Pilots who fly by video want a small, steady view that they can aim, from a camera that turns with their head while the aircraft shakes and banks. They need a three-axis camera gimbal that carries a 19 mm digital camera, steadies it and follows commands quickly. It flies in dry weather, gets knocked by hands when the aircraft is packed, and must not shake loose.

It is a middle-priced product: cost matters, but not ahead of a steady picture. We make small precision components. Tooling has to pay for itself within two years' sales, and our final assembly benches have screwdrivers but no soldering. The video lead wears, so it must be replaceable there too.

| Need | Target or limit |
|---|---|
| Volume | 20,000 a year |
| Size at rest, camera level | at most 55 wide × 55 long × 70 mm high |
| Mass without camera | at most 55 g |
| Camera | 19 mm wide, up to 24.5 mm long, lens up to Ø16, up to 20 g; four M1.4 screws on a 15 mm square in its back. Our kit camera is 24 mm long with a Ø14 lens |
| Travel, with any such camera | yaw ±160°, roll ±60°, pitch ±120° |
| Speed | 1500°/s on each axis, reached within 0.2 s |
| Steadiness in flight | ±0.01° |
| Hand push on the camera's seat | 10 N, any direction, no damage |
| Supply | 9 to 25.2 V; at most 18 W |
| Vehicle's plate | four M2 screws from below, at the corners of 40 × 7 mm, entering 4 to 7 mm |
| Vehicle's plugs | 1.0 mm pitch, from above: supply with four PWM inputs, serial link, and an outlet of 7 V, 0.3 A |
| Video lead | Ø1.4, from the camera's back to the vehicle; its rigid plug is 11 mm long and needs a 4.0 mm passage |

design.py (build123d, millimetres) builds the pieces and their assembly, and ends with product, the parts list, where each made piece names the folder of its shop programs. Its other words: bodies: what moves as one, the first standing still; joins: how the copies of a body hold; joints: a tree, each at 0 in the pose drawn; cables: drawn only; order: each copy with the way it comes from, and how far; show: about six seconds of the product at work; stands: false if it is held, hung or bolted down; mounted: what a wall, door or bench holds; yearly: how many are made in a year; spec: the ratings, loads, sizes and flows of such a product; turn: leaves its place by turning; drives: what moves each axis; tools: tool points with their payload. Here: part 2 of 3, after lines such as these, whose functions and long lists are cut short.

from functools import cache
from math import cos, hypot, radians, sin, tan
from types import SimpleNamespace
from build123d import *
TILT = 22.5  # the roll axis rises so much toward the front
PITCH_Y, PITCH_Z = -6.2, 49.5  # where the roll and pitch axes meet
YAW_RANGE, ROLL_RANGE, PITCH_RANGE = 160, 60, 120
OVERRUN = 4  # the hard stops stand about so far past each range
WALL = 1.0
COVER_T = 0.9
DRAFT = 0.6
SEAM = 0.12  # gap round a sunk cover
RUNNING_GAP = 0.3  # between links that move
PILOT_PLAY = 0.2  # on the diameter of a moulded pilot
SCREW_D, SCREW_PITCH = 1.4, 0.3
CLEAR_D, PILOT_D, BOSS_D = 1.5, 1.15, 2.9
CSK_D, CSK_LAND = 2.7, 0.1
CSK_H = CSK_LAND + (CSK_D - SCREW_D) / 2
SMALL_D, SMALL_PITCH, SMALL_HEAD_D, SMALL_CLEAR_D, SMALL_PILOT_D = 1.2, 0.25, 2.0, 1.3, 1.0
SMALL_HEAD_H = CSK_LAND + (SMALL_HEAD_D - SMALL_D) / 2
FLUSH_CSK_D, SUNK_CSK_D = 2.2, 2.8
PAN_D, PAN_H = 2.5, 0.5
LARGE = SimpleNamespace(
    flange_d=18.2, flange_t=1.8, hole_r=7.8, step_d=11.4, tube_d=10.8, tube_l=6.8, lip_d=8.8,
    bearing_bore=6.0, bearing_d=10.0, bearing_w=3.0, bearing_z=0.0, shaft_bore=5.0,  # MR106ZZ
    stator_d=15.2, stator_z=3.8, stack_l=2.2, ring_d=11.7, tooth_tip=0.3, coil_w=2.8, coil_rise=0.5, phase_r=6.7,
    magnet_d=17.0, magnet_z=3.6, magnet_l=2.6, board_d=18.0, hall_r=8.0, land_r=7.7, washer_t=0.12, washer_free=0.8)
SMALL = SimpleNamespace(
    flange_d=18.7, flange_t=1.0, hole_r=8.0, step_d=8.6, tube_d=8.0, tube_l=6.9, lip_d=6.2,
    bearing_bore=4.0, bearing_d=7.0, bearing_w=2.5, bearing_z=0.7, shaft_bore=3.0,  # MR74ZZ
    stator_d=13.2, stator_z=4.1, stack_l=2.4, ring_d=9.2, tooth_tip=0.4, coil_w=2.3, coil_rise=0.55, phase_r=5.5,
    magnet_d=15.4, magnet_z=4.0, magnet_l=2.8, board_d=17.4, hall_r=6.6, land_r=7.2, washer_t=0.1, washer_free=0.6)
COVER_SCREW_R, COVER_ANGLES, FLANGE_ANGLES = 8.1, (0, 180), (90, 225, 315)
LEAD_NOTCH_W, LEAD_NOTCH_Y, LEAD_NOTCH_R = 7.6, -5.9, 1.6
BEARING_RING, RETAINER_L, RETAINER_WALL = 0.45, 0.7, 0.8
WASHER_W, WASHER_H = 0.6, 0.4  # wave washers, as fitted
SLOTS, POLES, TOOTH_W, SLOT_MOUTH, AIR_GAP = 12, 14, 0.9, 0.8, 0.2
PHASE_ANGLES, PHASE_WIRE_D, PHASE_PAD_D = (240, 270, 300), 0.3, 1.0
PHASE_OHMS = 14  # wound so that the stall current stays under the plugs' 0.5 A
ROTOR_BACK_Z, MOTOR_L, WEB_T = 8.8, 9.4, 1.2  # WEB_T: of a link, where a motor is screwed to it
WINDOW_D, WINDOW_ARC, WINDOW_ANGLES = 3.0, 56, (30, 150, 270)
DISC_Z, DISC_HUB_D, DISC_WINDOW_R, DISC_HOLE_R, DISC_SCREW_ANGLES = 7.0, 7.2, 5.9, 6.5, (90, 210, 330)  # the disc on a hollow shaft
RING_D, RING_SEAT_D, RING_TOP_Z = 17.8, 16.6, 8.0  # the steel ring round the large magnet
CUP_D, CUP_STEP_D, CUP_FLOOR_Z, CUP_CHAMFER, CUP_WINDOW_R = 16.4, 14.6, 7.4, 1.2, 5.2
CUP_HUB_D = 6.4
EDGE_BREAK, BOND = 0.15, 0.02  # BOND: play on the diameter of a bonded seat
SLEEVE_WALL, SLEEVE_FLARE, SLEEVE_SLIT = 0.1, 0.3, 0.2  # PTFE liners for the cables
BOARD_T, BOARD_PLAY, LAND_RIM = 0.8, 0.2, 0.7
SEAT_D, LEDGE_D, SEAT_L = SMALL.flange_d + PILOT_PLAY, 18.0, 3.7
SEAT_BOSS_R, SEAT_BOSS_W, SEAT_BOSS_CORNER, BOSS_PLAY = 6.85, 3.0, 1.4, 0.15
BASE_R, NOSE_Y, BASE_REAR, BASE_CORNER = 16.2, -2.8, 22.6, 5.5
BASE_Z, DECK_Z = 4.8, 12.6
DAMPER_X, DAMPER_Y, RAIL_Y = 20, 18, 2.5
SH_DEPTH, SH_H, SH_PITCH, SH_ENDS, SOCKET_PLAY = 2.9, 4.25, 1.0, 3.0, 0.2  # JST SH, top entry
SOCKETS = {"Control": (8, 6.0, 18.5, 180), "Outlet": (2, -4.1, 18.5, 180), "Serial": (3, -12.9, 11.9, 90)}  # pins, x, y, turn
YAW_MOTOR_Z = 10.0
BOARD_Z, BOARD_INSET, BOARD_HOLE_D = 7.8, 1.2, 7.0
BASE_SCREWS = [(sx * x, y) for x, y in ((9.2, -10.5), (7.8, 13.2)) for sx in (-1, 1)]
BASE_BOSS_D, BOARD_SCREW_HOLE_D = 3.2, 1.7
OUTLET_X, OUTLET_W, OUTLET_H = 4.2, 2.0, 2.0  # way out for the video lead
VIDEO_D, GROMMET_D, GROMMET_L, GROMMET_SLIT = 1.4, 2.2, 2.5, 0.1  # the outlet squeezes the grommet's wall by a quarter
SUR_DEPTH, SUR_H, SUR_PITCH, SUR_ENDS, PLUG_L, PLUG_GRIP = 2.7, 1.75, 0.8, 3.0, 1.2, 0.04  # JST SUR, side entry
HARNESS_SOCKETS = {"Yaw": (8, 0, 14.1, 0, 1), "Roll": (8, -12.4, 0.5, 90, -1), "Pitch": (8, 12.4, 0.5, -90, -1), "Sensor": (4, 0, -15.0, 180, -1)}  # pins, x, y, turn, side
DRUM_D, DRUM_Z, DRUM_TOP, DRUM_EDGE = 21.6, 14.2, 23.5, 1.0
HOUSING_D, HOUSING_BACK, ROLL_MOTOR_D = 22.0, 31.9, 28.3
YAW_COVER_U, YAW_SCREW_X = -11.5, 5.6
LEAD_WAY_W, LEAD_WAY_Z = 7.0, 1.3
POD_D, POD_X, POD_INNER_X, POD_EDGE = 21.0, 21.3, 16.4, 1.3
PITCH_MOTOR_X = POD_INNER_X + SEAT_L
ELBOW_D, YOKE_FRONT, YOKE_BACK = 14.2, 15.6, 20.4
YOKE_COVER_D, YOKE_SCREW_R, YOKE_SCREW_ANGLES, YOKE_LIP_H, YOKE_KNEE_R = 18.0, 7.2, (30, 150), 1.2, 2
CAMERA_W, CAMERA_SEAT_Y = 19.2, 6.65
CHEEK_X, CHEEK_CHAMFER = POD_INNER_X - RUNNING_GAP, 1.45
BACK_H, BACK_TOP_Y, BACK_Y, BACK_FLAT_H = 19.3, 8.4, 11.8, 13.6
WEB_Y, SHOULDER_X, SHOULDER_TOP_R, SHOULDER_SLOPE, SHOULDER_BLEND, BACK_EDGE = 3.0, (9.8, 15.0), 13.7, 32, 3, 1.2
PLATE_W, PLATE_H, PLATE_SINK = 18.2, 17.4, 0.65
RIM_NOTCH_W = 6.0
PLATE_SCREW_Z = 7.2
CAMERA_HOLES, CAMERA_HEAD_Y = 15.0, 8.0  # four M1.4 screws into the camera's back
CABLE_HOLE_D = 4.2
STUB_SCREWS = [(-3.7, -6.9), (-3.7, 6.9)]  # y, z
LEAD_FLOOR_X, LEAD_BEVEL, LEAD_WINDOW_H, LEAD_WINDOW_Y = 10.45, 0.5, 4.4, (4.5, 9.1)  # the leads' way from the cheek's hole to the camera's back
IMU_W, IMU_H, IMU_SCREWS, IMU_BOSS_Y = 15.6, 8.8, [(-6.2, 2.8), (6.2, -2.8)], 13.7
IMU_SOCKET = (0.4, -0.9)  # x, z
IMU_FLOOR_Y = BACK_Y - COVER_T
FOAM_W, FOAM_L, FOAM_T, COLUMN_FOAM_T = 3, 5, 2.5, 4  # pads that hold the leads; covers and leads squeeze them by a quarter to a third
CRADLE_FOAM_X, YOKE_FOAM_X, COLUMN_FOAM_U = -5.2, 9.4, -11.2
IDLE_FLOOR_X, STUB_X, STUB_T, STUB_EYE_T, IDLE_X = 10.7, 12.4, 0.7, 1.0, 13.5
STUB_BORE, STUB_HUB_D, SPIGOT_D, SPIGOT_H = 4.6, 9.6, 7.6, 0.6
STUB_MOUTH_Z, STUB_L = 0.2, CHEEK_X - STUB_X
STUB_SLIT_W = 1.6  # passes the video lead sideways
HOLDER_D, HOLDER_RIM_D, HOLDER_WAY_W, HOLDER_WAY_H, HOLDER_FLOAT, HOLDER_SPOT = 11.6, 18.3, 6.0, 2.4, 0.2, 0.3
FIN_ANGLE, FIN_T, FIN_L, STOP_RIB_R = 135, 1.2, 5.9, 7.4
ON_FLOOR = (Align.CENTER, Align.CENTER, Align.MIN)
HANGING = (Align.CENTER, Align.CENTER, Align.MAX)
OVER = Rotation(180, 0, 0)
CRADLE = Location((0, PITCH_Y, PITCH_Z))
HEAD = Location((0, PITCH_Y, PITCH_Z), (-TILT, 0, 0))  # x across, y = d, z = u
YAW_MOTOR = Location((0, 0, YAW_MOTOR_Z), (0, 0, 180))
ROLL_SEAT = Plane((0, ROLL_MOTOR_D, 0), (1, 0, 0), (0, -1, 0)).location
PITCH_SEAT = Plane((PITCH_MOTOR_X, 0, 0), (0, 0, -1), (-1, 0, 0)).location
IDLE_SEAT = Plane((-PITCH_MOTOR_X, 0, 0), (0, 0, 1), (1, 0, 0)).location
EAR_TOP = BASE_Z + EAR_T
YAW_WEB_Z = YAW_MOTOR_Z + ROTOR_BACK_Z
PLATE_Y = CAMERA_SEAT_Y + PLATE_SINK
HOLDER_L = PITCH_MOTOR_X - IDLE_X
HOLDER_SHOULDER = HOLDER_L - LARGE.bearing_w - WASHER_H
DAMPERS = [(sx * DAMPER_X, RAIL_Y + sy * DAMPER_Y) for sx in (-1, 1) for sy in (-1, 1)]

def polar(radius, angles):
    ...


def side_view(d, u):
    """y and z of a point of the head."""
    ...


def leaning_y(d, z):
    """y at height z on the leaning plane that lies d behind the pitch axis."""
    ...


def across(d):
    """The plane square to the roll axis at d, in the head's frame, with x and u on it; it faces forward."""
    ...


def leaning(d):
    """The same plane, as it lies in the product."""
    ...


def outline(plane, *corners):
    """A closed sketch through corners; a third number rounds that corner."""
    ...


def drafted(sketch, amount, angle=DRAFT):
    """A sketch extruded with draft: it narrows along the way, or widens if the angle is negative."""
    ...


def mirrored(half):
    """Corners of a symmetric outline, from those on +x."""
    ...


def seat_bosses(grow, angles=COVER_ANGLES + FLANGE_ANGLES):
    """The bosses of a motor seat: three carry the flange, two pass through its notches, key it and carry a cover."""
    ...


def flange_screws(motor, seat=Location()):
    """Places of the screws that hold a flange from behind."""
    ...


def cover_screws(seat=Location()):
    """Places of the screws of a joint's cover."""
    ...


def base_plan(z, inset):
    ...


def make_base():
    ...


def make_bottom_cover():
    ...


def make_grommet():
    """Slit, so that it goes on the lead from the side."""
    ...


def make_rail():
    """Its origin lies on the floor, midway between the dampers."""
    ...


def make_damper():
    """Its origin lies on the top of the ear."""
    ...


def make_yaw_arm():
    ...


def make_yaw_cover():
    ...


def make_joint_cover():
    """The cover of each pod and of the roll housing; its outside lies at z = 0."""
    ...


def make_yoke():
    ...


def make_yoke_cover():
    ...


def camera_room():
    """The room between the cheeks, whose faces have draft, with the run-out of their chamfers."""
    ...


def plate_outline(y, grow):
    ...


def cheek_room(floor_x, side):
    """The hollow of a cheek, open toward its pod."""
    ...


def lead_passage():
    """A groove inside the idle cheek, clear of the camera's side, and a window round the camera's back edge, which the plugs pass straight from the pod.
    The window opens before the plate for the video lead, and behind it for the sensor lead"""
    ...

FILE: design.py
def make_cradle():
    radius = POD_D / 2
    idle, motor_floor = Plane.YZ.offset(-IDLE_FLOOR_X), PITCH_MOTOR_X - ROTOR_BACK_Z
    with BuildPart() as cradle:
        # Back wall, with shoulders that round down to the cheeks
        top, fall = BACK_H / 2, (CHEEK_X - SHOULDER_X[0]) * tan(radians(SHOULDER_SLOPE))
        add(drafted(outline(across(WEB_Y), *mirrored([(SHOULDER_X[0], -top, SHOULDER_BLEND), (CHEEK_X, fall - top), (CHEEK_X, top - fall), (SHOULDER_X[0], top, SHOULDER_BLEND)])), WEB_Y - BACK_Y))
        ridge = BACK_Y - 2 * (BACK_Y - BACK_TOP_Y), BACK_H - BACK_FLAT_H / 2
        extrude(outline(Plane.YZ, (ridge[0], -ridge[1]), (BACK_Y, -BACK_FLAT_H / 2), (BACK_Y, BACK_FLAT_H / 2), ridge, (0, ridge[1]), (0, -ridge[1])), amount=CHEEK_X, both=True, mode=Mode.INTERSECT)
        revolve(outline(Plane.XY, *mirrored([(SHOULDER_X[1], 0), (SHOULDER_X[1], radius - 0.3), (SHOULDER_X[0], SHOULDER_TOP_R, 4)])), Axis.X, mode=Mode.INTERSECT)
        fillet([e for e in cradle.edges() if abs(e.center().Y - BACK_TOP_Y) < 0.8 and abs(e.center().Z) > BACK_FLAT_H / 2], BACK_EDGE)
        with BuildSketch(Plane.YZ):
            Circle(radius)
        extrude(amount=CHEEK_X, both=True)
        add(camera_room(), mode=Mode.SUBTRACT)
        # Recess for the plate, notches in its rim, and the sensor board's pocket
        extrude(plate_outline(CAMERA_SEAT_Y, SEAM), amount=-PLATE_SINK - COVER_T, mode=Mode.SUBTRACT)
        with BuildSketch(across(CAMERA_SEAT_Y)):
            Rectangle(RIM_NOTCH_W, POD_D)
        extrude(amount=-PLATE_SINK, mode=Mode.SUBTRACT)
        with BuildSketch(across(PLATE_Y + COVER_T)):
            RectangleRounded(IMU_W + BOARD_PLAY, IMU_H + BOARD_PLAY, 1)
        extrude(amount=PLATE_Y + COVER_T - IMU_FLOOR_Y, mode=Mode.SUBTRACT)
        with Locations([across(IMU_FLOOR_Y).location * Location(spot) for spot in IMU_SCREWS]):  # bosses for its screws
            Cone(BOSS_D / 2 - 0.05, BOSS_D / 2, IMU_BOSS_Y - IMU_FLOOR_Y, align=HANGING)
            Cylinder(SMALL_PILOT_D / 2, IMU_BOSS_Y - IMU_FLOOR_Y, align=HANGING, mode=Mode.SUBTRACT)
        with BuildSketch(across(CAMERA_SEAT_Y)):
            with GridLocations(CAMERA_HOLES, CAMERA_HOLES, 2, 2):
                Circle(CLEAR_D / 2)
            with GridLocations(0, 2 * PLATE_SCREW_Z, 1, 2):
                Circle(SMALL_PILOT_D / 2)
        extrude(amount=-BACK_Y, mode=Mode.SUBTRACT)
        with BuildSketch(across(CAMERA_HEAD_Y), mode=Mode.PRIVATE) as shape:
            with GridLocations(CAMERA_HOLES, CAMERA_HOLES, 2, 2):
                Circle(CSK_D / 2)
        add(drafted(shape.sketch, -BACK_Y, -DRAFT), mode=Mode.SUBTRACT)
        # Motor cheek: the rotor cup is bonded on its floor, piloted by its hub and keyed by a peg on each side of a spoke
        add(cheek_room(motor_floor, 1), mode=Mode.SUBTRACT)
        with Locations(Rotation(-TILT, 0, 0) * PITCH_SEAT * Location((0, 0, ROTOR_BACK_Z))):
            Cylinder((CUP_HUB_D + PILOT_PLAY) / 2, MOTOR_L - ROTOR_BACK_Z + 0.1, align=ON_FLOOR, mode=Mode.SUBTRACT)
            with Locations(polar(CUP_WINDOW_R, (WINDOW_ANGLES[0] + WINDOW_ARC / 2, WINDOW_ANGLES[1] - WINDOW_ARC / 2))):
                Cone(WINDOW_D / 2 - 2 * PILOT_PLAY, WINDOW_D / 2 - PILOT_PLAY, WALL, align=HANGING)
        # Idle cheek: seat and bosses for the stub, and two ribs that stop the pitch
        add(cheek_room(IDLE_FLOOR_X, -1), mode=Mode.SUBTRACT)
        with BuildSketch(idle):
            Circle(STUB_HUB_D / 2)
            Circle((SPIGOT_D + PILOT_PLAY) / 2, mode=Mode.SUBTRACT)
            Rectangle(STUB_HUB_D, LEAD_WINDOW_H, align=(Align.MIN, Align.CENTER), mode=Mode.SUBTRACT)
            with Locations(STUB_SCREWS):
                Circle(BOSS_D / 2 + 0.3)
        extrude(amount=IDLE_FLOOR_X - STUB_X)
        with BuildSketch(idle, mode=Mode.PRIVATE) as shape:
            for side in (-1, 1):
                with Locations(Rotation(0, 0, 90 + FIN_ANGLE - TILT + side * (PITCH_RANGE + OVERRUN + 9)) * Location((STOP_RIB_R, 0))):
                    Rectangle(radius - STOP_RIB_R - 0.6, FIN_T, align=(Align.MIN, Align.CENTER))
        add(drafted(shape.sketch, IDLE_FLOOR_X + 0.4 - CHEEK_X))
        with BuildSketch(Plane.YZ):
            Circle(CABLE_HOLE_D / 2)
            with Locations(STUB_SCREWS):
                Circle(SMALL_PILOT_D / 2)
        extrude(amount=-STUB_X, mode=Mode.SUBTRACT)
        add(lead_passage(), mode=Mode.SUBTRACT)
    return cradle.part


def make_cradle_plate():
    with BuildPart() as plate:
        extrude(plate_outline(PLATE_Y, 0), amount=-COVER_T)
        with Locations([across(PLATE_Y).location * Location((0, side * PLATE_SCREW_Z)) for side in (-1, 1)]):
            CounterSinkHole(SMALL_CLEAR_D / 2, SUNK_CSK_D / 2, counter_sink_angle=90)
    return plate.part


def make_foam_pad(thickness):
    """As it is sold; it sticks on at z = 0, and holds the leads under it."""
    with BuildPart() as pad:
        Box(FOAM_W, FOAM_L, thickness, align=HANGING)
    return pad.part


def stub_slit():
    """Through the stub's flange and journal, over the cheek's groove. The leads are laid into the bore through it, since the video plug, about 11 long, can't turn into the groove"""
    with BuildPart() as room:
        with BuildSketch(Plane.XY.offset(-SPIGOT_H), mode=Mode.PRIVATE) as shape:
            Rectangle(STUB_HUB_D / 2 + WALL, STUB_SLIT_W, align=(Align.MAX, Align.CENTER))
        add(drafted(shape.sketch, SPIGOT_H + STUB_L))
    return room.part


def make_idle_stub(stock=0.0):
    """Along z from the face that lies on the cheek's bosses; x and y are the cradle's -y and z. stock is left on the journal for grinding."""
    shoulder, end, bore = IDLE_X - STUB_X, STUB_L, STUB_BORE / 2
    eyes = [(-y, z) for y, z in STUB_SCREWS]
    with BuildPart() as stub:
        with BuildSketch():
            Circle(STUB_HUB_D / 2)
            for x, y in eyes:
                SlotCenterPoint((x / 2, y / 2), (x, y), BOSS_D)
        extrude(amount=STUB_EYE_T)
        with Locations((0, 0, STUB_T)):
            Cylinder(HOLDER_D / 2 + 2 * RUNNING_GAP, STUB_EYE_T, align=ON_FLOOR, mode=Mode.SUBTRACT)
        with Locations([(x, y, STUB_EYE_T) for x, y in eyes]):
            CounterSinkHole(SMALL_CLEAR_D / 2, FLUSH_CSK_D / 2, counter_sink_angle=90)
        journal, collar = (LARGE.bearing_bore - BOND) / 2 + stock, LARGE.bearing_bore / 2 + BEARING_RING
        revolve(outline(Plane.XZ, (0, -SPIGOT_H), (SPIGOT_D / 2 - 0.2, -SPIGOT_H), (SPIGOT_D / 2, 0.2 - SPIGOT_H), (SPIGOT_D / 2, STUB_T / 2), (collar, STUB_T / 2), (collar, shoulder),
                        (journal, shoulder), (journal, end - 0.2), (journal - 0.2, end), (0, end)), Axis.Z)
        revolve(outline(Plane.XZ, (0, -SPIGOT_H), (bore + SPIGOT_H + STUB_MOUTH_Z, -SPIGOT_H), (bore, STUB_MOUTH_Z), (bore, end - EDGE_BREAK), (bore + EDGE_BREAK, end), (0, end)), Axis.Z, mode=Mode.SUBTRACT)
        Box(STUB_HUB_D, LEAD_WINDOW_H, SPIGOT_H, align=(Align.MAX, Align.CENTER, Align.MAX), mode=Mode.SUBTRACT)  # the spigot is open over the leads' groove
        add(stub_slit(), mode=Mode.SUBTRACT)
    return stub.part


def make_idle_holder(stock=0.0):
    """In the motor's frame: it takes the pitch stator's place in the other pod, and is of steel, so that it balances that motor about the roll axis.
    Rim, notches and screw slots let it float, so that it centres itself on the stub before it is screwed tight. stock is left in the bearing's seat for grinding."""
    rim, flange_t, outer, seat = HOLDER_RIM_D / 2, SMALL.flange_t, HOLDER_D / 2, (LARGE.bearing_d + BOND) / 2 - stock
    with BuildPart() as holder:
        revolve(outline(Plane.XZ, (LARGE.bearing_d / 2, 0), (rim, 0), (rim, flange_t - 0.2), (rim - 0.2, flange_t), (outer + 0.06, flange_t, 0.3), (outer, HOLDER_L),
                        (seat + 0.3, HOLDER_L), (seat, HOLDER_L - 0.3), (seat, HOLDER_SHOULDER), (LARGE.lip_d / 2, HOLDER_SHOULDER), (LARGE.lip_d / 2, HOLDER_WAY_H)), Axis.Z)
        with BuildSketch(Plane.XY.offset(flange_t), mode=Mode.PRIVATE) as shape:  # fin that meets the cheek's stop ribs
            with Locations(Rotation(0, 0, FIN_ANGLE) * Location((outer - 0.5, 0))):
                Rectangle(LEDGE_D / 2 - outer + 0.3 - HOLDER_FLOAT, FIN_T, align=(Align.MIN, Align.CENTER))
        add(drafted(shape.sketch, FIN_L - flange_t))
        extrude(seat_bosses(HOLDER_FLOAT + 0.1, COVER_ANGLES), amount=flange_t, mode=Mode.SUBTRACT)
        for width, depth in ((SMALL_D, flange_t), (PAN_D, HOLDER_SPOT)):
            with BuildSketch():
                for x, y in polar(SMALL.hole_r, FLANGE_ANGLES):
                    SlotCenterPoint((1.5 * x, 1.5 * y), (x, y), width + 2 * HOLDER_FLOAT)
            extrude(amount=depth, mode=Mode.SUBTRACT)
        Box(HOLDER_WAY_W, 2 * rim, HOLDER_WAY_H, align=(Align.CENTER, Align.MAX, Align.MIN), mode=Mode.SUBTRACT)  # way for the leads
    return holder.part


# ================================================================ Motors
def bearing_places(motor):
    """z of the rear and the front bearing. The front one stops on the tube's lip; a wave washer lies between the lip and the rear one."""
    return motor.bearing_z, motor.tube_l - motor.bearing_w


def lip_start(motor):
    return motor.bearing_z + motor.bearing_w + WASHER_H


def tube_lead_in(motor):
    return min(EDGE_BREAK, round((motor.tube_d - motor.bearing_d) / 8, 2))


def flanged_tube(motor):
    """The tube that carries a stator and its bearings, with notches for the seat's two keys and for the leads."""
    c, seat, lip, outside = EDGE_BREAK, (motor.bearing_d + BOND) / 2, motor.lip_d / 2, (motor.tube_d - BOND) / 2
    rim, step, end, front = motor.flange_d / 2, motor.step_d / 2, motor.tube_l, bearing_places(motor)[1]
    lead_in = tube_lead_in(motor)
    with BuildPart() as tube:
        revolve(outline(Plane.XZ, (seat + 2 * c, 0), (rim, 0), (rim, motor.flange_t - c), (rim - c, motor.flange_t), (step, motor.flange_t), (step, motor.stator_z), (outside, motor.stator_z),
                        (outside, end - lead_in), (outside - lead_in, end), (seat + lead_in, end), (seat, end - lead_in), (seat, front), (lip, front), (lip, lip_start(motor)),
                        (seat, lip_start(motor)), (seat, 2 * c)), Axis.Z)
        with BuildSketch():
            add(seat_bosses(BOSS_PLAY, COVER_ANGLES))
            with Locations((0, LEAD_NOTCH_Y)):
                RectangleRounded(LEAD_NOTCH_W, rim, LEAD_NOTCH_R, align=(Align.CENTER, Align.MAX))
        extrude(amount=motor.flange_t, mode=Mode.SUBTRACT)
    return tube.part


def make_stator_tube():
    with BuildPart() as tube:
        add(flanged_tube(SMALL))
        with Locations(flange_screws(SMALL)):
            CounterSinkHole(SMALL_CLEAR_D / 2, FLUSH_CSK_D / 2, counter_sink_angle=90)
    return tube.part


def make_large_stator_tube():
    with BuildPart() as tube:
        add(flanged_tube(LARGE))
        with Locations(flange_screws(LARGE)):
            Hole(SCREW_D / 2)
    return tube.part


def window_ends(radius):
    """Centres of the starts, and of the ends, of a rotor's three windows."""
    return [polar(radius, [angle + side * WINDOW_ARC / 2 for angle in WINDOW_ANGLES]) for side in (-1, 1)]


def rotor_windows(radius):
    with BuildSketch(Plane.XY.offset(ROTOR_BACK_Z)) as sketch:
        for start, end in zip(*window_ends(radius)):
            SlotArc(Edge.make_three_point_arc(start, (Vector(start) + Vector(end)).normalized() * radius, end), WINDOW_D)
    return sketch.sketch


def make_hollow_shaft():
    """Of yaw and roll. It is one piece with the disc that the next link is screwed to, so that no fit carries the overhung head."""
    c, bore, start = EDGE_BREAK, LARGE.shaft_bore / 2, LARGE.bearing_z - RETAINER_L
    journal, collar, spigot, rim, hub = (LARGE.bearing_bore - BOND) / 2, LARGE.bearing_bore / 2 + BEARING_RING, (RING_SEAT_D - BOND) / 2, RING_D / 2, DISC_HUB_D / 2
    with BuildPart() as shaft:
        revolve(outline(Plane.XZ, (bore + c, start), (journal - c, start), (journal, start + c), (journal, LARGE.tube_l), (collar, LARGE.tube_l), (collar, DISC_Z),
                        (spigot - c, DISC_Z), (spigot, DISC_Z + c), (spigot, RING_TOP_Z), (rim, RING_TOP_Z), (rim, ROTOR_BACK_Z - 2 * c), (rim - 2 * c, ROTOR_BACK_Z),
                        (hub, ROTOR_BACK_Z), (hub, MOTOR_L - 2 * c), (hub - 2 * c, MOTOR_L), (bore + c, MOTOR_L), (bore, MOTOR_L - c), (bore, start + c)), Axis.Z)
        extrude(rotor_windows(DISC_WINDOW_R), amount=DISC_Z - ROTOR_BACK_Z, mode=Mode.SUBTRACT)
        with Locations([(x, y, ROTOR_BACK_Z) for x, y in polar(DISC_HOLE_R, DISC_SCREW_ANGLES)]):
            Hole(SCREW_D / 2)
    return shaft.part


def make_rotor_ring():
    """The steel ring in which the large magnet is sold."""
    magnet, ledge = LARGE.magnet_d / 2, LARGE.magnet_z + LARGE.magnet_l
    with BuildPart() as ring:
        revolve(outline(Plane.XZ, (magnet, LARGE.magnet_z), (RING_D / 2, LARGE.magnet_z), (RING_D / 2, RING_TOP_Z), (RING_SEAT_D / 2, RING_TOP_Z), (RING_SEAT_D / 2, ledge), (magnet, ledge)), Axis.Z)
    return ring.part


def make_rotor_cup():
    c, bore, magnet, rim, ledge, hub = EDGE_BREAK, SMALL.bearing_bore / 2, SMALL.magnet_d / 2, SMALL.magnet_z, SMALL.magnet_z + SMALL.magnet_l, CUP_HUB_D / 2
    with BuildPart() as cup:
        revolve(outline(Plane.XZ, (magnet + c, rim), (CUP_D / 2, rim), (CUP_D / 2, ROTOR_BACK_Z - CUP_CHAMFER), (CUP_D / 2 - CUP_CHAMFER, ROTOR_BACK_Z), (hub, ROTOR_BACK_Z), (hub, MOTOR_L - c),
                        (hub - c, MOTOR_L), (bore, MOTOR_L), (bore, CUP_FLOOR_Z + c), (bore + c, CUP_FLOOR_Z), (CUP_STEP_D / 2, CUP_FLOOR_Z), (CUP_STEP_D / 2, ledge), (magnet, ledge), (magnet, rim + c)), Axis.Z)
        extrude(rotor_windows(CUP_WINDOW_R), amount=CUP_FLOOR_Z - ROTOR_BACK_Z, mode=Mode.SUBTRACT)
    return cup.part


def make_pitch_shaft():
    """It slides into its cup, so that the stator unit can be drawn out of the pod."""
    c, bore, journal, collar = EDGE_BREAK, SMALL.shaft_bore / 2, (SMALL.bearing_bore - BOND) / 2, SMALL.bearing_bore / 2 + BEARING_RING
    with BuildPart() as shaft:
        revolve(outline(Plane.XZ, (bore + c, 0), (journal - c, 0), (journal, c), (journal, SMALL.tube_l), (collar, SMALL.tube_l), (collar, CUP_FLOOR_Z), (journal, CUP_FLOOR_Z), (journal, MOTOR_L - c),
                        (journal - c, MOTOR_L), (bore + c, MOTOR_L), (bore, MOTOR_L - c), (bore, c)), Axis.Z)
    return shaft.part


def make_retainer(motor=SMALL):
    with BuildPart() as ring:
        Cylinder(motor.bearing_bore / 2 + RETAINER_WALL, RETAINER_L, align=ON_FLOOR)
        chamfer(ring.edges().group_by(Axis.Z)[-1], EDGE_BREAK)
        Hole(motor.bearing_bore / 2)
    return ring.part


def make_large_retainer():
    return make_retainer(LARGE)


def make_wave_washer(motor):
    """Three waves, at their fitted height."""
    radius, steps = motor.bearing_d / 2 - 0.05 - WASHER_W / 2, 24
    with BuildPart() as washer:
        for half in range(2):
            for k in range(half * steps // 2, (half + 1) * steps // 2 + 1):
                angle = 360 * k / steps
                with BuildSketch(Plane.XZ.rotated((0, 0, angle))):
                    with Locations((radius, WASHER_H / 2 + (WASHER_H - motor.washer_t) / 2 * cos(radians(3 * angle)))):
                        Rectangle(WASHER_W, motor.washer_t)
            loft()
    return washer.part


def make_sleeve(bore, start, end):
    """Slit lengthwise, it lines a bore from start to end, and its flared ends cover both mouths."""
    outside = [(bore / 2 + SLEEVE_FLARE, start - SLEEVE_FLARE), (bore / 2, start), (bore / 2, end), (bore / 2 + SLEEVE_FLARE, end + SLEEVE_FLARE)]
    with BuildPart() as sleeve:
        revolve(outline(Plane.XZ, *outside, *[(r - SLEEVE_WALL, z) for r, z in reversed(outside)]), Axis.Z)
        Box(bore, SLEEVE_SLIT, 4 * end, align=(Align.MIN, Align.CENTER, Align.CENTER), mode=Mode.SUBTRACT)
    return sleeve.part


def make_stator_stack(motor):
    with BuildPart() as stack:
        with BuildSketch(Plane.XY.offset(motor.stator_z)):
            Circle(motor.stator_d / 2)
            Circle(motor.stator_d / 2 - motor.tooth_tip, mode=Mode.SUBTRACT)
            with PolarLocations(motor.stator_d / 2, SLOTS, 180 / SLOTS):
                Rectangle(2, SLOT_MOUTH, mode=Mode.SUBTRACT)
            with PolarLocations((motor.stator_d + motor.tube_d) / 4, SLOTS):
                Rectangle((motor.stator_d - motor.tube_d) / 2 - motor.tooth_tip, TOOTH_W)
            Circle(motor.ring_d / 2)
            Circle(motor.tube_d / 2, mode=Mode.SUBTRACT)
        extrude(amount=motor.stack_l)
    return stack.part


def make_stator_winding(motor):
    inner, outer = motor.ring_d / 2 + 0.05, motor.stator_d / 2 - motor.tooth_tip - 0.15
    board_top, coil_z = motor.flange_t + BOARD_T, motor.stator_z - motor.coil_rise
    with BuildPart() as winding:
        for k in range(SLOTS):
            with BuildSketch(Plane.YZ.rotated((0, 0, 360 * k / SLOTS)).offset(inner)):
                with Locations((0, motor.stator_z + motor.stack_l / 2)):
                    RectangleRounded(motor.coil_w, motor.stack_l + 2 * motor.coil_rise, 0.7)
                    Rectangle(TOOTH_W, motor.stack_l, mode=Mode.SUBTRACT)
            extrude(amount=outer - inner)
        # Wires from coil to coil, and the three phase ends, which go down to the Hall board
        with BuildSketch(Plane.XY.offset(coil_z - 0.1)):
            Circle(motor.phase_r + PHASE_WIRE_D)
            Circle(motor.phase_r - PHASE_WIRE_D, mode=Mode.SUBTRACT)
        extrude(amount=PHASE_WIRE_D)
        with Locations([(x, y, board_top) for x, y in polar(motor.phase_r, PHASE_ANGLES)]):
            Cylinder(PHASE_WIRE_D / 2, coil_z - board_top, align=ON_FLOOR)
            Cone(PHASE_PAD_D / 2, PHASE_WIRE_D, PHASE_WIRE_D, align=ON_FLOOR)
    return winding.part


def make_magnet_ring(motor):
    with BuildPart() as ring:
        with BuildSketch(Plane.XY.offset(motor.magnet_z)):
            Circle(motor.magnet_d / 2 - BOND)
            Circle(motor.stator_d / 2 + AIR_GAP, mode=Mode.SUBTRACT)
        extrude(amount=motor.magnet_l)
    return ring.part


def make_inner_ring(motor):
    with BuildPart() as ring:
        Cylinder(motor.bearing_bore / 2 + BEARING_RING, motor.bearing_w, align=ON_FLOOR)
        Hole(motor.bearing_bore / 2)
    return ring.part


def make_outer_ring(motor):
    """With the shields, which hide the balls."""
    outside, width, sunk = motor.bearing_d / 2, motor.bearing_w, 0.15
    lip, shield = outside - BEARING_RING, motor.bearing_bore / 2 + BEARING_RING + 0.06
    with BuildPart() as ring:
        revolve(outline(Plane.XZ, (lip, 0), (outside, 0), (outside, width), (lip, width), (lip, width - sunk), (shield, width - sunk), (shield, sunk), (lip, sunk)), Axis.Z)
    return ring.part


# ================================================================ Boards and connectors
def make_main_board():
    with BuildPart() as board:
        with BuildSketch():
            add(base_plan(0, BOARD_INSET))
            Circle(BOARD_HOLE_D / 2, mode=Mode.SUBTRACT)
            with Locations(BASE_SCREWS):
                Circle(BOARD_SCREW_HOLE_D / 2, mode=Mode.SUBTRACT)
        extrude(amount=BOARD_T)
    return board.part


def make_hall_board():
    with BuildPart() as board:
        with BuildSketch():
            Circle(SMALL.board_d / 2)
            with Locations((0, -SMALL.land_r - LAND_RIM)):  # the harness comes over this edge
                Rectangle(SMALL.board_d, SMALL.board_d, align=(Align.CENTER, Align.MAX), mode=Mode.SUBTRACT)
            add(seat_bosses(BOSS_PLAY), mode=Mode.SUBTRACT)
            Circle((SMALL.step_d + BOARD_PLAY) / 2, mode=Mode.SUBTRACT)
        extrude(amount=BOARD_T)
    return board.part


def make_large_hall_board():
    """Its notches lie over the flange's tapped holes."""
    with BuildPart() as board:
        with BuildSketch():
            Circle(LARGE.board_d / 2)
            for x, y in polar(LARGE.hole_r, FLANGE_ANGLES):
                SlotCenterPoint((1.5 * x, 1.5 * y), (x, y), CLEAR_D, mode=Mode.SUBTRACT)
            Circle((LARGE.step_d + BOARD_PLAY) / 2, mode=Mode.SUBTRACT)
        extrude(amount=BOARD_T)
    return board.part


def make_inertial_board():
    with BuildPart() as board:
        with BuildSketch():
            RectangleRounded(IMU_W, IMU_H, 1)
            with Locations(IMU_SCREWS):
                Circle((SMALL_D + PILOT_PLAY) / 2, mode=Mode.SUBTRACT)
        extrude(amount=BOARD_T)
    return board.part


def make_deck_socket(pins):
    """JST SH top-entry header."""
    width = (pins - 1) * SH_PITCH + SH_ENDS
    with BuildPart() as socket:
        Box(width, SH_DEPTH, SH_H, align=ON_FLOOR)
        with Locations((0, 0, SH_H)):
            Box(width - 0.9, SH_DEPTH - 0.8, 2.8, align=HANGING, mode=Mode.SUBTRACT)
        with Locations((0, 0.3, SH_H - 2.8)):
            with GridLocations(SH_PITCH, 0, pins, 1):
                Box(0.2, 0.6, 2, align=ON_FLOOR)
    return socket.part


def make_harness_socket(pins):
    """JST SUR side-entry header; its mouth faces -y."""
    width = (pins - 1) * SUR_PITCH + SUR_ENDS
    with BuildPart() as socket:
        Box(width, SUR_DEPTH, SUR_H, align=ON_FLOOR)
        with Locations((0, -SUR_DEPTH / 2, SUR_H / 2)):
            Box(width - 1.6, 2 * (SUR_DEPTH - 0.8), SUR_H - 0.6, mode=Mode.SUBTRACT)
    return socket.part


def make_harness_plug(pins):
    width = (pins - 1) * SUR_PITCH + SUR_ENDS
    with BuildPart() as plug:
        with Locations((0, -SUR_DEPTH / 2, SUR_H / 2)):
            Box(width - 1.6 + PLUG_GRIP, SUR_DEPTH - 0.8, SUR_H - 0.6, align=(Align.CENTER, Align.MIN, Align.CENTER))
            Box(width - 0.8, PLUG_L, SUR_H - 0.3, align=(Align.CENTER, Align.MAX, Align.CENTER))
    return plug.part


# ================================================================ Screws
def cross_recess(size):
    with BuildPart() as recess:
        for plane in (Plane.XZ, Plane.YZ):
            extrude(outline(plane, *mirrored([(0.62 * size, 0), (0.15 * size, -0.5 * size)])), amount=0.13 * size, both=True)
    return recess.part


def make_flush_screw(length, d=SCREW_D, head=CSK_D):
    """Countersunk, cross recess; z = 0 is the top of its head."""
    with BuildPart() as screw:
        revolve(outline(Plane.XZ, (0, 0), (head / 2, 0), (head / 2, -CSK_LAND), (d / 2, -CSK_LAND - (head - d) / 2), (d / 2, 0.2 - length), (d / 2 - 0.2, -length), (0, -length)), Axis.Z)
        add(cross_recess(d), mode=Mode.SUBTRACT)
    return screw.part


def make_pan_screw(length, d):
    """Low pan head, cross recess; z = 0 is the underside of its head."""
    with BuildPart() as screw:
        revolve(outline(Plane.XZ, (0, PAN_H), (PAN_D / 2, PAN_H, 0.25), (PAN_D / 2, 0), (d / 2, 0), (d / 2, 0.2 - length), (d / 2 - 0.2, -length), (0, -length)), Axis.Z)
        with Locations((0, 0, PAN_H)):
            add(cross_recess(0.9 * SMALL_D), mode=Mode.SUBTRACT)
    return screw.part


# ================================================================ Where the copies stand
ROLL_MOTOR, PITCH_MOTOR, IDLE = HEAD * ROLL_SEAT, HEAD * PITCH_SEAT, HEAD * IDLE_SEAT

UNITS = [YAW_MOTOR, ROLL_MOTOR]
STUB = CRADLE * Plane((-STUB_X, 0, 0), (0, -1, 0), (-1, 0, 0)).location
MAIN_BOARD = Location((0, 0, BOARD_Z))
INERTIAL_BOARD = CRADLE * across(IMU_FLOOR_Y).location
INERTIAL_SOCKET = INERTIAL_BOARD * Location((*IMU_SOCKET, BOARD_T), (0, 0, -90))
IDLE_BEARING = STUB * Location((0, 0, IDLE_X - STUB_X))
COVERS = [PITCH_MOTOR * Pos(Z=PITCH_MOTOR_X - POD_X), IDLE * Pos(Z=PITCH_MOTOR_X - POD_X), ROLL_MOTOR * Pos(Z=ROLL_MOTOR_D - HOUSING_BACK)]
FOAM_PADS = [CRADLE * across(PLATE_Y + COVER_T).location * Location((CRADLE_FOAM_X, IMU_SOCKET[1])), *[leaning(YOKE_FRONT + COVER_T).location * Location((side * YOKE_FOAM_X, 0)) for side in (-1, 1)]]
COLUMN_PAD = ROLL_MOTOR * Location((0, COLUMN_FOAM_U, LEAD_WAY_Z), (0, 0, 90))
COVER_SCREW_L, SMALL_SCREW_L, BOTTOM_SCREW_L, MOTOR_SCREW_L, PLATE_SCREW_L = 4.5, 3.5, 7, 3, 3  # each enters plastic by two diameters or more, aluminium by six turns
SCREW_SINK = (SUNK_CSK_D - FLUSH_CSK_D) / 2


def deck_place(name):
    _, x, y, turn = SOCKETS[name]
    return Location((x, y, BOARD_Z + BOARD_T), (0, 0, turn))


def harness_place(name):
    _, x, y, turn, side = HARNESS_SOCKETS[name]
    return Location((x, y, BOARD_Z + BOARD_T * (side > 0)), (0, 0, turn)) * Rotation(0, 90 - 90 * side, 0)


if __name__ == "__main__":
    rail, damper, joint_cover, foam_pad = make_rail(), make_damper(), make_joint_cover(), make_foam_pad(FOAM_T)
    tube, shaft, retainer, hall_board = make_large_stator_tube(), make_hollow_shaft(), make_large_retainer(), make_large_hall_board()
    stack, winding, magnet, ring = make_stator_stack(LARGE), make_stator_winding(LARGE), make_magnet_ring(LARGE), make_rotor_ring()
    outer_ring, inner_ring, washer = make_outer_ring(LARGE), make_inner_ring(LARGE), make_wave_washer(LARGE)
    small_outer_ring, small_inner_ring = make_outer_ring(SMALL), make_inner_ring(SMALL)
    sleeve = make_sleeve(LARGE.shaft_bore, LARGE.bearing_z - RETAINER_L + EDGE_BREAK, MOTOR_L - EDGE_BREAK)
    motor_socket, motor_plug, sensor_socket, sensor_plug = make_harness_socket(8), make_harness_plug(8), make_harness_socket(4), make_harness_plug(4)
    cover_screw, stator_screw = make_flush_screw(COVER_SCREW_L), make_flush_screw(MOTOR_SCREW_L)
    rotor_screw, pan_screw = make_pan_screw(MOTOR_SCREW_L, SCREW_D), make_pan_screw(SMALL_SCREW_L, SMALL_D)
    small_screw, bottom_screw, plate_screw = (make_flush_screw(length, SMALL_D, SMALL_HEAD_D) for length in (SMALL_SCREW_L, BOTTOM_SCREW_L, PLATE_SCREW_L))
    assembly = Compound(children=[
        Location() * make_base(),  # Base-1
        Location() * make_bottom_cover(),  # Bottom cover-1
        Location((OUTLET_X, BASE_REAR - WALL / 2, BASE_Z + OUTLET_H / 2), (90, 0, 0)) * make_grommet(),  # Grommet-1
        *[Location((side * DAMPER_X, RAIL_Y, 0)) * rail for side in (-1, 1)],  # Rail
        *[Location((x, y, EAR_TOP)) * damper for x, y in DAMPERS],  # Damper
        Location() * make_yaw_arm(),  # Yaw arm-1
        Location() * make_yaw_cover(),  # Yaw cover-1
        HEAD * make_yoke(),  # Yoke-1
        HEAD * make_yoke_cover(),  # Yoke cover-1
        *[place * joint_cover for place in COVERS],  # Joint cover
        CRADLE * make_cradle(),  # Cradle-1
        CRADLE * make_cradle_plate(),  # Cradle plate-1
        *[place * foam_pad for place in FOAM_PADS],  # Foam pad
        COLUMN_PAD * make_foam_pad(COLUMN_FOAM_T),  # Column foam pad-1
        IDLE * make_idle_holder(),  # Idle holder-1
        STUB * make_idle_stub(),  # Idle stub-1
        IDLE_BEARING * outer_ring,  # Idle bearing outer ring-1
        IDLE_BEARING * inner_ring,  # Idle bearing inner ring-1
        *[unit * tube for unit in UNITS],  # Large stator tube
        *[unit * Pos(Z=LARGE.flange_t) * hall_board for unit in UNITS],  # Large Hall board
        *[unit * stack for unit in UNITS],  # Large stator stack
        *[unit * winding for unit in UNITS],  # Large stator winding
        *[unit * magnet for unit in UNITS],  # Large rotor magnet
        *[unit * ring for unit in UNITS],  # Rotor ring
        *[unit * shaft for unit in UNITS],  # Hollow shaft
        *[unit * Pos(Z=LARGE.bearing_z - RETAINER_L) * retainer for unit in UNITS],  # Large retainer
        *[unit * Pos(Z=z) * outer_ring for unit in UNITS for z in bearing_places(LARGE)],  # Large bearing outer ring
        *[unit * Pos(Z=z) * inner_ring for unit in UNITS for z in bearing_places(LARGE)],  # Large bearing inner ring
        *[unit * Pos(Z=lip_start(LARGE) - WASHER_H) * washer for unit in UNITS],  # Large wave washer
        IDLE * Pos(Z=HOLDER_SHOULDER) * washer,  # Large wave washer-3
        PITCH_MOTOR * make_stator_tube(),  # Stator tube-1
        PITCH_MOTOR * Pos(Z=SMALL.flange_t) * make_hall_board(),  # Hall board-1
        PITCH_MOTOR * make_stator_stack(SMALL),  # Stator stack-1
        PITCH_MOTOR * make_stator_winding(SMALL),  # Stator winding-1
        PITCH_MOTOR * make_magnet_ring(SMALL),  # Rotor magnet-1
        PITCH_MOTOR * make_rotor_cup(),  # Rotor cup-1
        PITCH_MOTOR * make_pitch_shaft(),  # Pitch shaft-1
        PITCH_MOTOR * make_retainer(),  # Retainer-1
        *[PITCH_MOTOR * Pos(Z=z) * small_outer_ring for z in bearing_places(SMALL)],  # Bearing outer ring
        *[PITCH_MOTOR * Pos(Z=z) * small_inner_ring for z in bearing_places(SMALL)],  # Bearing inner ring
        PITCH_MOTOR * Pos(Z=lip_start(SMALL) - WASHER_H) * make_wave_washer(SMALL),  # Wave washer-1
        *[unit * sleeve for unit in UNITS],  # Cable sleeve
        STUB * make_sleeve(STUB_BORE, STUB_MOUTH_Z, STUB_L - EDGE_BREAK),  # Idle cable sleeve-1
        MAIN_BOARD * make_main_board(),  # Main board-1
        INERTIAL_BOARD * make_inertial_board(),  # Inertial board-1
        deck_place("Control") * make_deck_socket(8),  # Control socket-1
        deck_place("Outlet") * make_deck_socket(2),  # Outlet socket-1
        deck_place("Serial") * make_deck_socket(3),  # Serial socket-1
        *[harness_place(name) * motor_socket for name in ("Yaw", "Roll", "Pitch")],  # Motor socket
        *[harness_place(name) * motor_plug for name in ("Yaw", "Roll", "Pitch")],  # Motor plug
        *[place * sensor_socket for place in (harness_place("Sensor"), INERTIAL_SOCKET)],  # Sensor socket
        *[place * sensor_plug for place in (harness_place("Sensor"), INERTIAL_SOCKET)],  # Sensor plug
        *[place * small_screw for place in flange_screws(SMALL, PITCH_MOTOR)],  # Small screw
        *[STUB * Location((-y, z, STUB_EYE_T)) * small_screw for y, z in STUB_SCREWS],  # Small screw
        *[leaning(YOKE_FRONT).location * Location(spot) * small_screw for spot in polar(YOKE_SCREW_R, YOKE_SCREW_ANGLES)],  # Small screw
        *[place * pan_screw for place in flange_screws(SMALL, IDLE * Pos(Z=HOLDER_SPOT))],  # Pan screw
        *[INERTIAL_BOARD * Location((x, z, BOARD_T)) * pan_screw for x, z in IMU_SCREWS],  # Pan screw
        *[place * stator_screw for unit in UNITS for place in flange_screws(LARGE, unit * Pos(Z=-WEB_T))],  # Stator screw
        *[unit * Location((x, y, ROTOR_BACK_Z + WEB_T)) * rotor_screw for unit in UNITS for x, y in polar(DISC_HOLE_R, DISC_SCREW_ANGLES)],  # Rotor screw
        *[Location((side * YAW_SCREW_X, 0, DRUM_TOP)) * cover_screw for side in (-1, 1)],  # Cover screw
        *[place * cover_screw for cover in COVERS for place in cover_screws(cover)],  # Cover screw
        *[Location((x, y, BASE_Z - WALL + SCREW_SINK)) * OVER * bottom_screw for x, y in BASE_SCREWS],  # Bottom screw
        *[CRADLE * across(PLATE_Y + SCREW_SINK).location * Location((0, side * PLATE_SCREW_Z)) * plate_screw for side in (-1, 1)],  # Plate screw
    ])


# ================================================================ Cables
def on_head(x, d, u):
    return (x, *side_view(d, u))


def in_column(x, d, z):
    return x, leaning_y(d, z), z


def in_cradle(x, y, z):
    return x, PITCH_Y + y, PITCH_Z + z


def cable(d, finish, *corners):
    """A cable through (body, point) corners, each bent with a radius of three diameters."""
    points = [Vector(point) for _, point in corners]
    ways = [(b - a).normalized() for a, b in zip(points, points[1:])]
    through = [(corners[0][0], points[0], ways[0])]
    for (body, _), point, before, after in zip(corners[1:], points[1:], ways, ways[1:]):
        half = radians(before.get_angle(after) / 2)
        radius = 3.05 * d
        reach = max(radius * tan(half), d / 2)
        through.append((body, point - before * reach, before))
        if half > 0.5:
            through.append((body, point + (after - before).normalized() * radius * (1 / cos(half) - 1), (before + after).normalized()))
        through.append((body, point + after * reach, after))
    through.append((corners[-1][0], points[-1], ways[-1]))
    return {"d": d, "finish": finish, "through": [[body, [round(v, 2) for v in point], [round(v, 3) for v in way]] for body, point, way in through]}


def plug_end(place, behind=0.0):
    return tuple((place * Location((0, -SUR_DEPTH / 2 - PLUG_L - behind, SUR_H / 2))).position)


def on(body, *points):
    return [(body, point) for point in points]


WIRE_D, HARNESS_D, SENSOR_LEAD_D = 0.4, 1.3, 0.7  # one high-flex wire of AWG 32 (19 strands), eight of them, and four of AWG 36
VIDEO_FLAT = 0.6  # the video lead's strands, where they lie side by side, 2.8 wide, from the stub to the outlet in the camera's back
FLOOR_RUN_Z, DRUM_RUN_Z, LOW_RUN_Z = BASE_Z + OUTLET_H / 2, DRUM_TOP - COVER_T - 0.8, YAW_WEB_Z + WEB_T + 0.5
REAR_RUN_D, FRONT_RUN_D, ELBOW_RUN, POD_RUN_X = 30.05, 17.6, 28.7, 19.6
CHEEK_RUN_X = -(LEAD_FLOOR_X + STUB_X) / 2  # in the groove under the stub
ROLL_RUN_D = ROLL_MOTOR_D - LEAD_WAY_Z + HARNESS_D / 2
ROLL_LAND_D, PITCH_LAND_X = ROLL_MOTOR_D - LARGE.flange_t + HARNESS_D / 2, PITCH_MOTOR_X - SMALL.flange_t + HARNESS_D / 2  # of a harness on the back of its Hall board
ROLL_PLUG, PITCH_PLUG, SENSOR_PLUG, YAW_PLUG = (harness_place(name) for name in ("Roll", "Pitch", "Sensor", "Yaw"))


def in_base(*spots):
    """A slack loop on the base's floor."""
    return on("base", *[(x, y, FLOOR_RUN_Z) for x, y in spots])


def up_to_column(x, y, column_x, column_d=REAR_RUN_D, z=DRUM_RUN_Z):
    """From under the yaw shaft, through it and across the drum."""
    return [*in_base((x, y)), *on("arm", (x, y, z), in_column(column_x, column_d, z))]


def through_roll_shaft(rear, front):
    return [("arm", on_head(rear[0], REAR_RUN_D, rear[1])), ("yoke", on_head(front[0], FRONT_RUN_D, front[1]))]


def to_pod(side, u, x=POD_RUN_X):
    return on("yoke", on_head(side * (ELBOW_RUN - FRONT_RUN_D), FRONT_RUN_D, u), on_head(side * x, ELBOW_RUN - x, u))


# The yaw harness has a loop, so that it is plugged with the board outside the base; one of its eight loose wires is drawn
YAW_HARNESS = on("base", plug_end(YAW_PLUG), plug_end(YAW_PLUG, 1.6), (4.5, 10.9, 10.6), (13, 10.4, 10.2), (13, 6.4, 9.6), (9.5, 6.4, 9.2), (4, 10.3, 9.1), (1.6, 9.4, 9.1),
                 (0, LARGE.land_r, YAW_MOTOR_Z + LARGE.flange_t - WIRE_D / 2))
ROLL_HARNESS = [*on("base", plug_end(ROLL_PLUG)), *in_base((-5.8, 0.3), (-5.8, -10), (3.1, -10)), *up_to_column(1.3, -0.7, 2.5, ROLL_RUN_D),
                *on("arm", on_head(0.3, ROLL_RUN_D, -8.7), on_head(0, ROLL_LAND_D, -LARGE.land_r + 0.3))]
PITCH_HARNESS = [*on("base", plug_end(PITCH_PLUG)), *in_base((5.7, 0.7), (6.9, 10.1), (-3.4, 10.1)), *up_to_column(0.1, 0.9, 0.6),
                 *through_roll_shaft((0.9, 0.4), (0.1, -0.4)), *to_pod(1, 0, PITCH_LAND_X), ("yoke", on_head(PITCH_LAND_X, SMALL.land_r, 0))]
SENSOR_LEAD = [*on("base", plug_end(SENSOR_PLUG), plug_end(SENSOR_PLUG, 2.3)), *in_base((6.2, -10.1), (6.2, -2.6)), *up_to_column(1.6, 1, -2.3, z=LOW_RUN_Z),
               *through_roll_shaft((-1.8, -0.7), (-1.1, -0.7)), *to_pod(-1, -0.6), ("yoke", in_cradle(-POD_RUN_X, 0, -1.1)),
               *on("cradle", in_cradle(CHEEK_RUN_X, 0, -1.1), in_cradle(CHEEK_RUN_X, 8.6, -1.6), in_cradle(-7.4, 8.6, -1.4), plug_end(INERTIAL_SOCKET, 2), plug_end(INERTIAL_SOCKET))]
VIDEO_SPLIT = in_cradle(-14, 0, 0.6)  # its wrap ends in the stub
VIDEO_LEAD = [*in_base((OUTLET_X, BASE_REAR + 1.4), (OUTLET_X, 11.6), (-2.8, 11.6), (-8.6, 8), (-8.6, 2.4)), *up_to_column(-1.3, -0.4, -1.1),
              *through_roll_shaft((-0.6, 1.2), (0.8, 1.3)), *to_pod(-1, 0.6), ("yoke", in_cradle(-POD_RUN_X, 0, 0.6)), ("cradle", VIDEO_SPLIT)]
VIDEO_TAIL = on("cradle", VIDEO_SPLIT, in_cradle(CHEEK_RUN_X, 0, 0.6), in_cradle(CHEEK_RUN_X, CAMERA_SEAT_Y + PLATE_SINK / 2, 0.6), in_cradle(-7.5, CAMERA_SEAT_Y + PLATE_SINK / 2, 0.6))


# ================================================================ Product
def copies(name, *numbers):
    return [f"{name}-{n}" for n in numbers]


def motor(n):
    """The copies in motor 1 (yaw), 2 (roll) or 3 (pitch)."""
    name = (lambda piece, k=n: f"Large {piece}-{k}") if n < 3 else (lambda piece, k=1: f"{piece[0].upper()}{piece[1:]}-{k}")
    pair = (2 * n - 1, 2 * n) if n < 3 else (1, 2)
    return SimpleNamespace(
        tube=name("stator tube"), board=name("Hall board"), stack=name("stator stack"), winding=name("stator winding"), magnet=name("rotor magnet"), retainer=name("retainer"), washer=name("wave washer"),
        outer=[name("bearing outer ring", k) for k in pair], inner=[name("bearing inner ring", k) for k in pair],
        shaft=f"Hollow shaft-{n}" if n < 3 else "Pitch shaft-1", ring=f"Rotor ring-{n}" if n < 3 else "Rotor cup-1",
        screws=copies("Stator screw", 3 * n - 2, 3 * n - 1, 3 * n) if n < 3 else copies("Small screw", 1, 2, 3))


def stator_side(n):
    m = motor(n)
    return [m.tube, m.board, m.stack, m.winding, m.washer, *m.outer, *m.screws]


def rotor_side(n):
    m = motor(n)
    return [m.shaft, m.ring, m.magnet, m.retainer, *m.inner]


def motor_joins(n):
    m = motor(n)
    return [[m.winding, m.board, "solder"], *[[piece, m.tube, "glue"] for piece in (m.board, m.stack, *m.outer)], *[[piece, m.shaft, "glue"] for piece in (m.retainer, *m.inner)]]


def put(names, way=None, travel=15):
    return {"put": names if isinstance(names, list) else [names], **({"from": [round(v, 6) for v in way], "travel": travel} if way else {})}


def plug_in(name, mouth, side):
    """A plug is laid on the board before its socket, and pushed home."""
    return {"put": [name], "path": [list(mouth * 2), list(side * 6)]}


def stator_steps(n, axis):
    """axis points from the flange to the rotor."""
    m = motor(n)
    return [put(m.tube), put(m.washer, -axis), put([m.outer[0], m.inner[0]], -axis), put([m.outer[1], m.inner[1]], axis), put(m.board, axis), put([m.stack, m.winding], axis)]


def unit_groups(n, axis):
    """A large motor, which is built and run on the bench."""
    m = motor(n)
    return [{"group": f"rotor {n}", "steps": [put(m.shaft), put([m.ring, m.magnet], -axis)]},
            {"group": f"motor {n}", "steps": [*stator_steps(n, axis), put(f"@rotor {n}", axis), put(m.retainer, -axis), put(f"Cable sleeve-{n}", axis)]}]


def tapped(spots, start, end):
    return [{"male": False, "d": SCREW_D, "pitch": SCREW_PITCH, "from": [x, y, start], "to": [x, y, end]} for x, y in spots]


def frameless(size):
    return f"frameless brushless gimbal motor {size.magnet_d} x {size.stack_l}, {SLOTS} slots {POLES} poles, 7.4 V, {PHASE_OHMS} ohm, 0.0028 N m, magnet and winding for 150 C"


def wave_washer(size, newtons, grams):
    outside = size.bearing_d - 0.1
    return {"bought": f"wave spring washer {outside:.1f} x {outside - 2 * WASHER_W:.1f} x {size.washer_t}, free height {size.washer_free}, {newtons} N at {WASHER_H}",
            "material": "spring steel", "finish": "steel", "flexible": True, "grams": grams}


def made(name, material, finish, **words):
    return {name: {"folder": name.lower().replace(" ", "_"), "material": material, "finish": finish, **words}}


def screw(kind, d, length, grams, start, pitch):
    """A negative pitch: it forms its own thread, which also locks it."""
    return {"bought": f"{kind} M{d} x {length}, cross recess, black", "material": "steel", "finish": "blackened steel", "grams": grams,
            "threads": [{"male": True, "d": d, "pitch": pitch, "from": [0, 0, -start], "to": [0, 0, -length]}]}


def small_flush_screw(length, grams):
    return screw(FLUSH, SMALL_D, length, grams, SMALL_HEAD_H, -SMALL_PITCH)


def sleeving(bore):
    return {"bought": f"PTFE sleeving {bore - 2 * SLEEVE_WALL:.1f} x {SLEEVE_WALL}, cut to length, flared and slit", "material": "PTFE", "finish": "black plastic", "flexible": True}


def foam_tape(thickness, grams):
    return {"bought": f"self-adhesive polyurethane foam tape {FOAM_W} x {thickness}, {FOAM_L} long", "material": "foam", "finish": "black foam", "grams": grams}


def connector(name, grams):
    return {"bought": name, "material": "PA6", "finish": "white plastic", "grams": grams}


UP, LEFT, AHEAD = Vector(0, 0, 1), Vector(1, 0, 0), Vector(0, -1, 0)
ROLL_AXIS = leaning(0).z_dir
SHELL = "#48484b plastic"
BEARING, BIG_BEARING = "ball bearing MR74ZZ 4 x 7 x 2.5", "ball bearing MR106ZZ 6 x 10 x 3"
FLUSH = "countersunk thread-forming screw"
DRIVE = {"rated": 0.0017, "peak": 0.0047, "speed": 1500, "brake": False}  # both sizes: 9.8 mN m/A; 7 V drives 0.48 A through winding, driver and shunt; rated within the heat limit, at 25 C
ON_BOARD = ["Control socket-1", "Outlet socket-1", "Serial socket-1", "Motor socket-1"]
UNDER_BOARD = ["Motor socket-2", "Motor socket-3", "Sensor socket-1"]

product = {
    "name": "Three-axis FPV camera gimbal",
    "yearly": 20000,
    "pieces": {
        **made("Base", "PA6-GF30", SHELL),
        **made("Bottom cover", "PA6-GF30", SHELL),
        **made("Rail", "PA6-GF30", "#3c3c3e plastic"),
        **made("Damper", "silicone", "#38383a rubber"),
        **made("Yaw arm", "PA6-GF30", SHELL),
        **made("Yaw cover", "PA6-GF30", SHELL),
        **made("Yoke", "PA6-GF30", SHELL),
        **made("Yoke cover", "PA6-GF30", SHELL),
        **made("Joint cover", "PA6-GF30", SHELL),
        **made("Cradle", "PA6-GF30", SHELL),
        **made("Cradle plate", "PA6-GF30", SHELL),
        **made("Idle holder", "stainless steel 316", "stainless steel"),
        **made("Idle stub", "stainless steel 316", "stainless steel"),
        **made("Large stator tube", "aluminium 6061-T6", "aluminium", threads=tapped(polar(LARGE.hole_r, FLANGE_ANGLES), 0, LARGE.flange_t)),
        **made("Hollow shaft", "aluminium 7075-T6", "aluminium", threads=tapped(polar(DISC_HOLE_R, DISC_SCREW_ANGLES), ROTOR_BACK_Z, DISC_Z)),
        **made("Large retainer", "brass C360", "brass"),
        **made("Stator tube", "aluminium 6061-T6", "aluminium"),
        **made("Rotor cup", "free-cutting steel 11SMnPb30", "nickel"),
        **made("Pitch shaft", "stainless steel 303", "stainless steel"),
        **made("Retainer", "brass C360", "brass"),
        **made("Main board", "FR4", "green"),
        **made("Large Hall board", "FR4", "green"),
        **made("Hall board", "FR4", "green"),
        **made("Inertial board", "FR4", "green"),
        "Large stator stack": {"bought": frameless(LARGE), "material": "laminated silicon steel", "finish": "steel", "grams": 0.73},
        "Large stator winding": {"bought": frameless(LARGE), "material": "copper", "finish": "copper", "grams": 0.55},
        "Large rotor magnet": {"bought": frameless(LARGE), "material": "neodymium magnet", "finish": "nickel", "grams": 0.68},
        "Rotor ring": {"bought": frameless(LARGE), "material": "steel", "finish": "nickel", "grams": 0.9},
        "Stator stack": {"bought": frameless(SMALL), "material": "laminated silicon steel", "finish": "steel", "grams": 0.84},
        "Stator winding": {"bought": frameless(SMALL), "material": "copper", "finish": "copper", "grams": 0.55},
        "Rotor magnet": {"bought": frameless(SMALL), "material": "neodymium magnet", "finish": "nickel", "grams": 0.82},
        **{f"{name} outer ring": {"bought": BIG_BEARING, "material": "bearing steel", "finish": "ground steel", "grams": 0.46} for name in ("Large bearing", "Idle bearing")},
        **{f"{name} inner ring": {"bought": BIG_BEARING, "material": "bearing steel", "finish": "ground steel", "grams": 0.22} for name in ("Large bearing", "Idle bearing")},
        "Bearing outer ring": {"bought": BEARING, "material": "bearing steel", "finish": "ground steel", "grams": 0.22},
        "Bearing inner ring": {"bought": BEARING, "material": "bearing steel", "finish": "ground steel", "grams": 0.11},
        "Large wave washer": wave_washer(LARGE, 4, 0.017),
        "Wave washer": wave_washer(SMALL, 4, 0.009),
        "Cable sleeve": {**sleeving(LARGE.shaft_bore), "grams": 0.035},
        "Idle cable sleeve": {**sleeving(STUB_BORE), "grams": 0.012},
        "Grommet": {"bought": f"silicone sleeve {VIDEO_D} x {GROMMET_D}, {GROMMET_L} long, slit", "material": "silicone", "finish": "black rubber", "grams": 0.006},
        "Foam pad": foam_tape(FOAM_T, 0.011),
        "Column foam pad": foam_tape(COLUMN_FOAM_T, 0.017),
        "Control socket": connector("JST SH socket BM08B-SRSS-TB, 8 pins, 50 V 1 A a pin", 0.16),
        "Outlet socket": connector("JST SH socket BM02B-SRSS-TB, 2 pins, 50 V 1 A a pin", 0.06),
        "Serial socket": connector("JST SH socket BM03B-SRSS-TB, 3 pins, 50 V 1 A a pin", 0.08),
        "Motor socket": connector("JST SUR socket SM08B-SURS-TF, 8 pins, 30 V 0.5 A a pin", 0.05),
        "Motor plug": connector("JST SUR keyed plug 08SUR-32S, 8 pins, 30 V 0.5 A a pin", 0.03),
        "Sensor socket": connector("JST SUR socket SM04B-SURS-TF, 4 pins", 0.03),
        "Sensor plug": connector("JST SUR keyed plug 04SUR-36L, 4 pins", 0.02),
        "Small screw": small_flush_screw(SMALL_SCREW_L, 0.03),
        "Bottom screw": small_flush_screw(BOTTOM_SCREW_L, 0.055),
        "Plate screw": small_flush_screw(PLATE_SCREW_L, 0.026),
        "Cover screw": screw(FLUSH, SCREW_D, COVER_SCREW_L, 0.055, CSK_H, -SCREW_PITCH),
        "Pan screw": screw("low pan head thread-forming screw", SMALL_D, SMALL_SCREW_L, 0.04, 0, -SMALL_PITCH),
        "Stator screw": screw("countersunk machine screw with locking patch", SCREW_D, MOTOR_SCREW_L, 0.04, CSK_H, SCREW_PITCH),
        "Rotor screw": screw("low pan head machine screw with locking patch", SCREW_D, MOTOR_SCREW_L, 0.045, 0, SCREW_PITCH),
    },
    "bodies": {
        "base": ["Base-1"],
        "arm": ["Yaw arm-1", "Yaw cover-1", "Joint cover-3", "Cable sleeve-1", "Column foam pad-1", *rotor_side(1), *stator_side(2), *copies("Rotor screw", 1, 2, 3), *copies("Cover screw", 1, 2, 7, 8)],
        "yoke": ["Yoke-1", "Yoke cover-1", *copies("Joint cover", 1, 2), "Idle holder-1", "Large wave washer-3", "Idle bearing outer ring-1", "Cable sleeve-2", *copies("Foam pad", 2, 3),
                 *rotor_side(2), *stator_side(3), *copies("Rotor screw", 4, 5, 6), *copies("Pan screw", 1, 2, 3), *copies("Cover screw", 3, 4, 5, 6), *copies("Small screw", 6, 7)],
        "cradle": ["Cradle-1", "Cradle plate-1", "Foam pad-1", "Inertial board-1", "Sensor socket-2", "Sensor plug-2", "Idle stub-1", "Idle cable sleeve-1", "Idle bearing inner ring-1", *rotor_side(3),
                   *copies("Small screw", 4, 5), *copies("Pan screw", 4, 5), *copies("Plate screw", 1, 2)],
    },
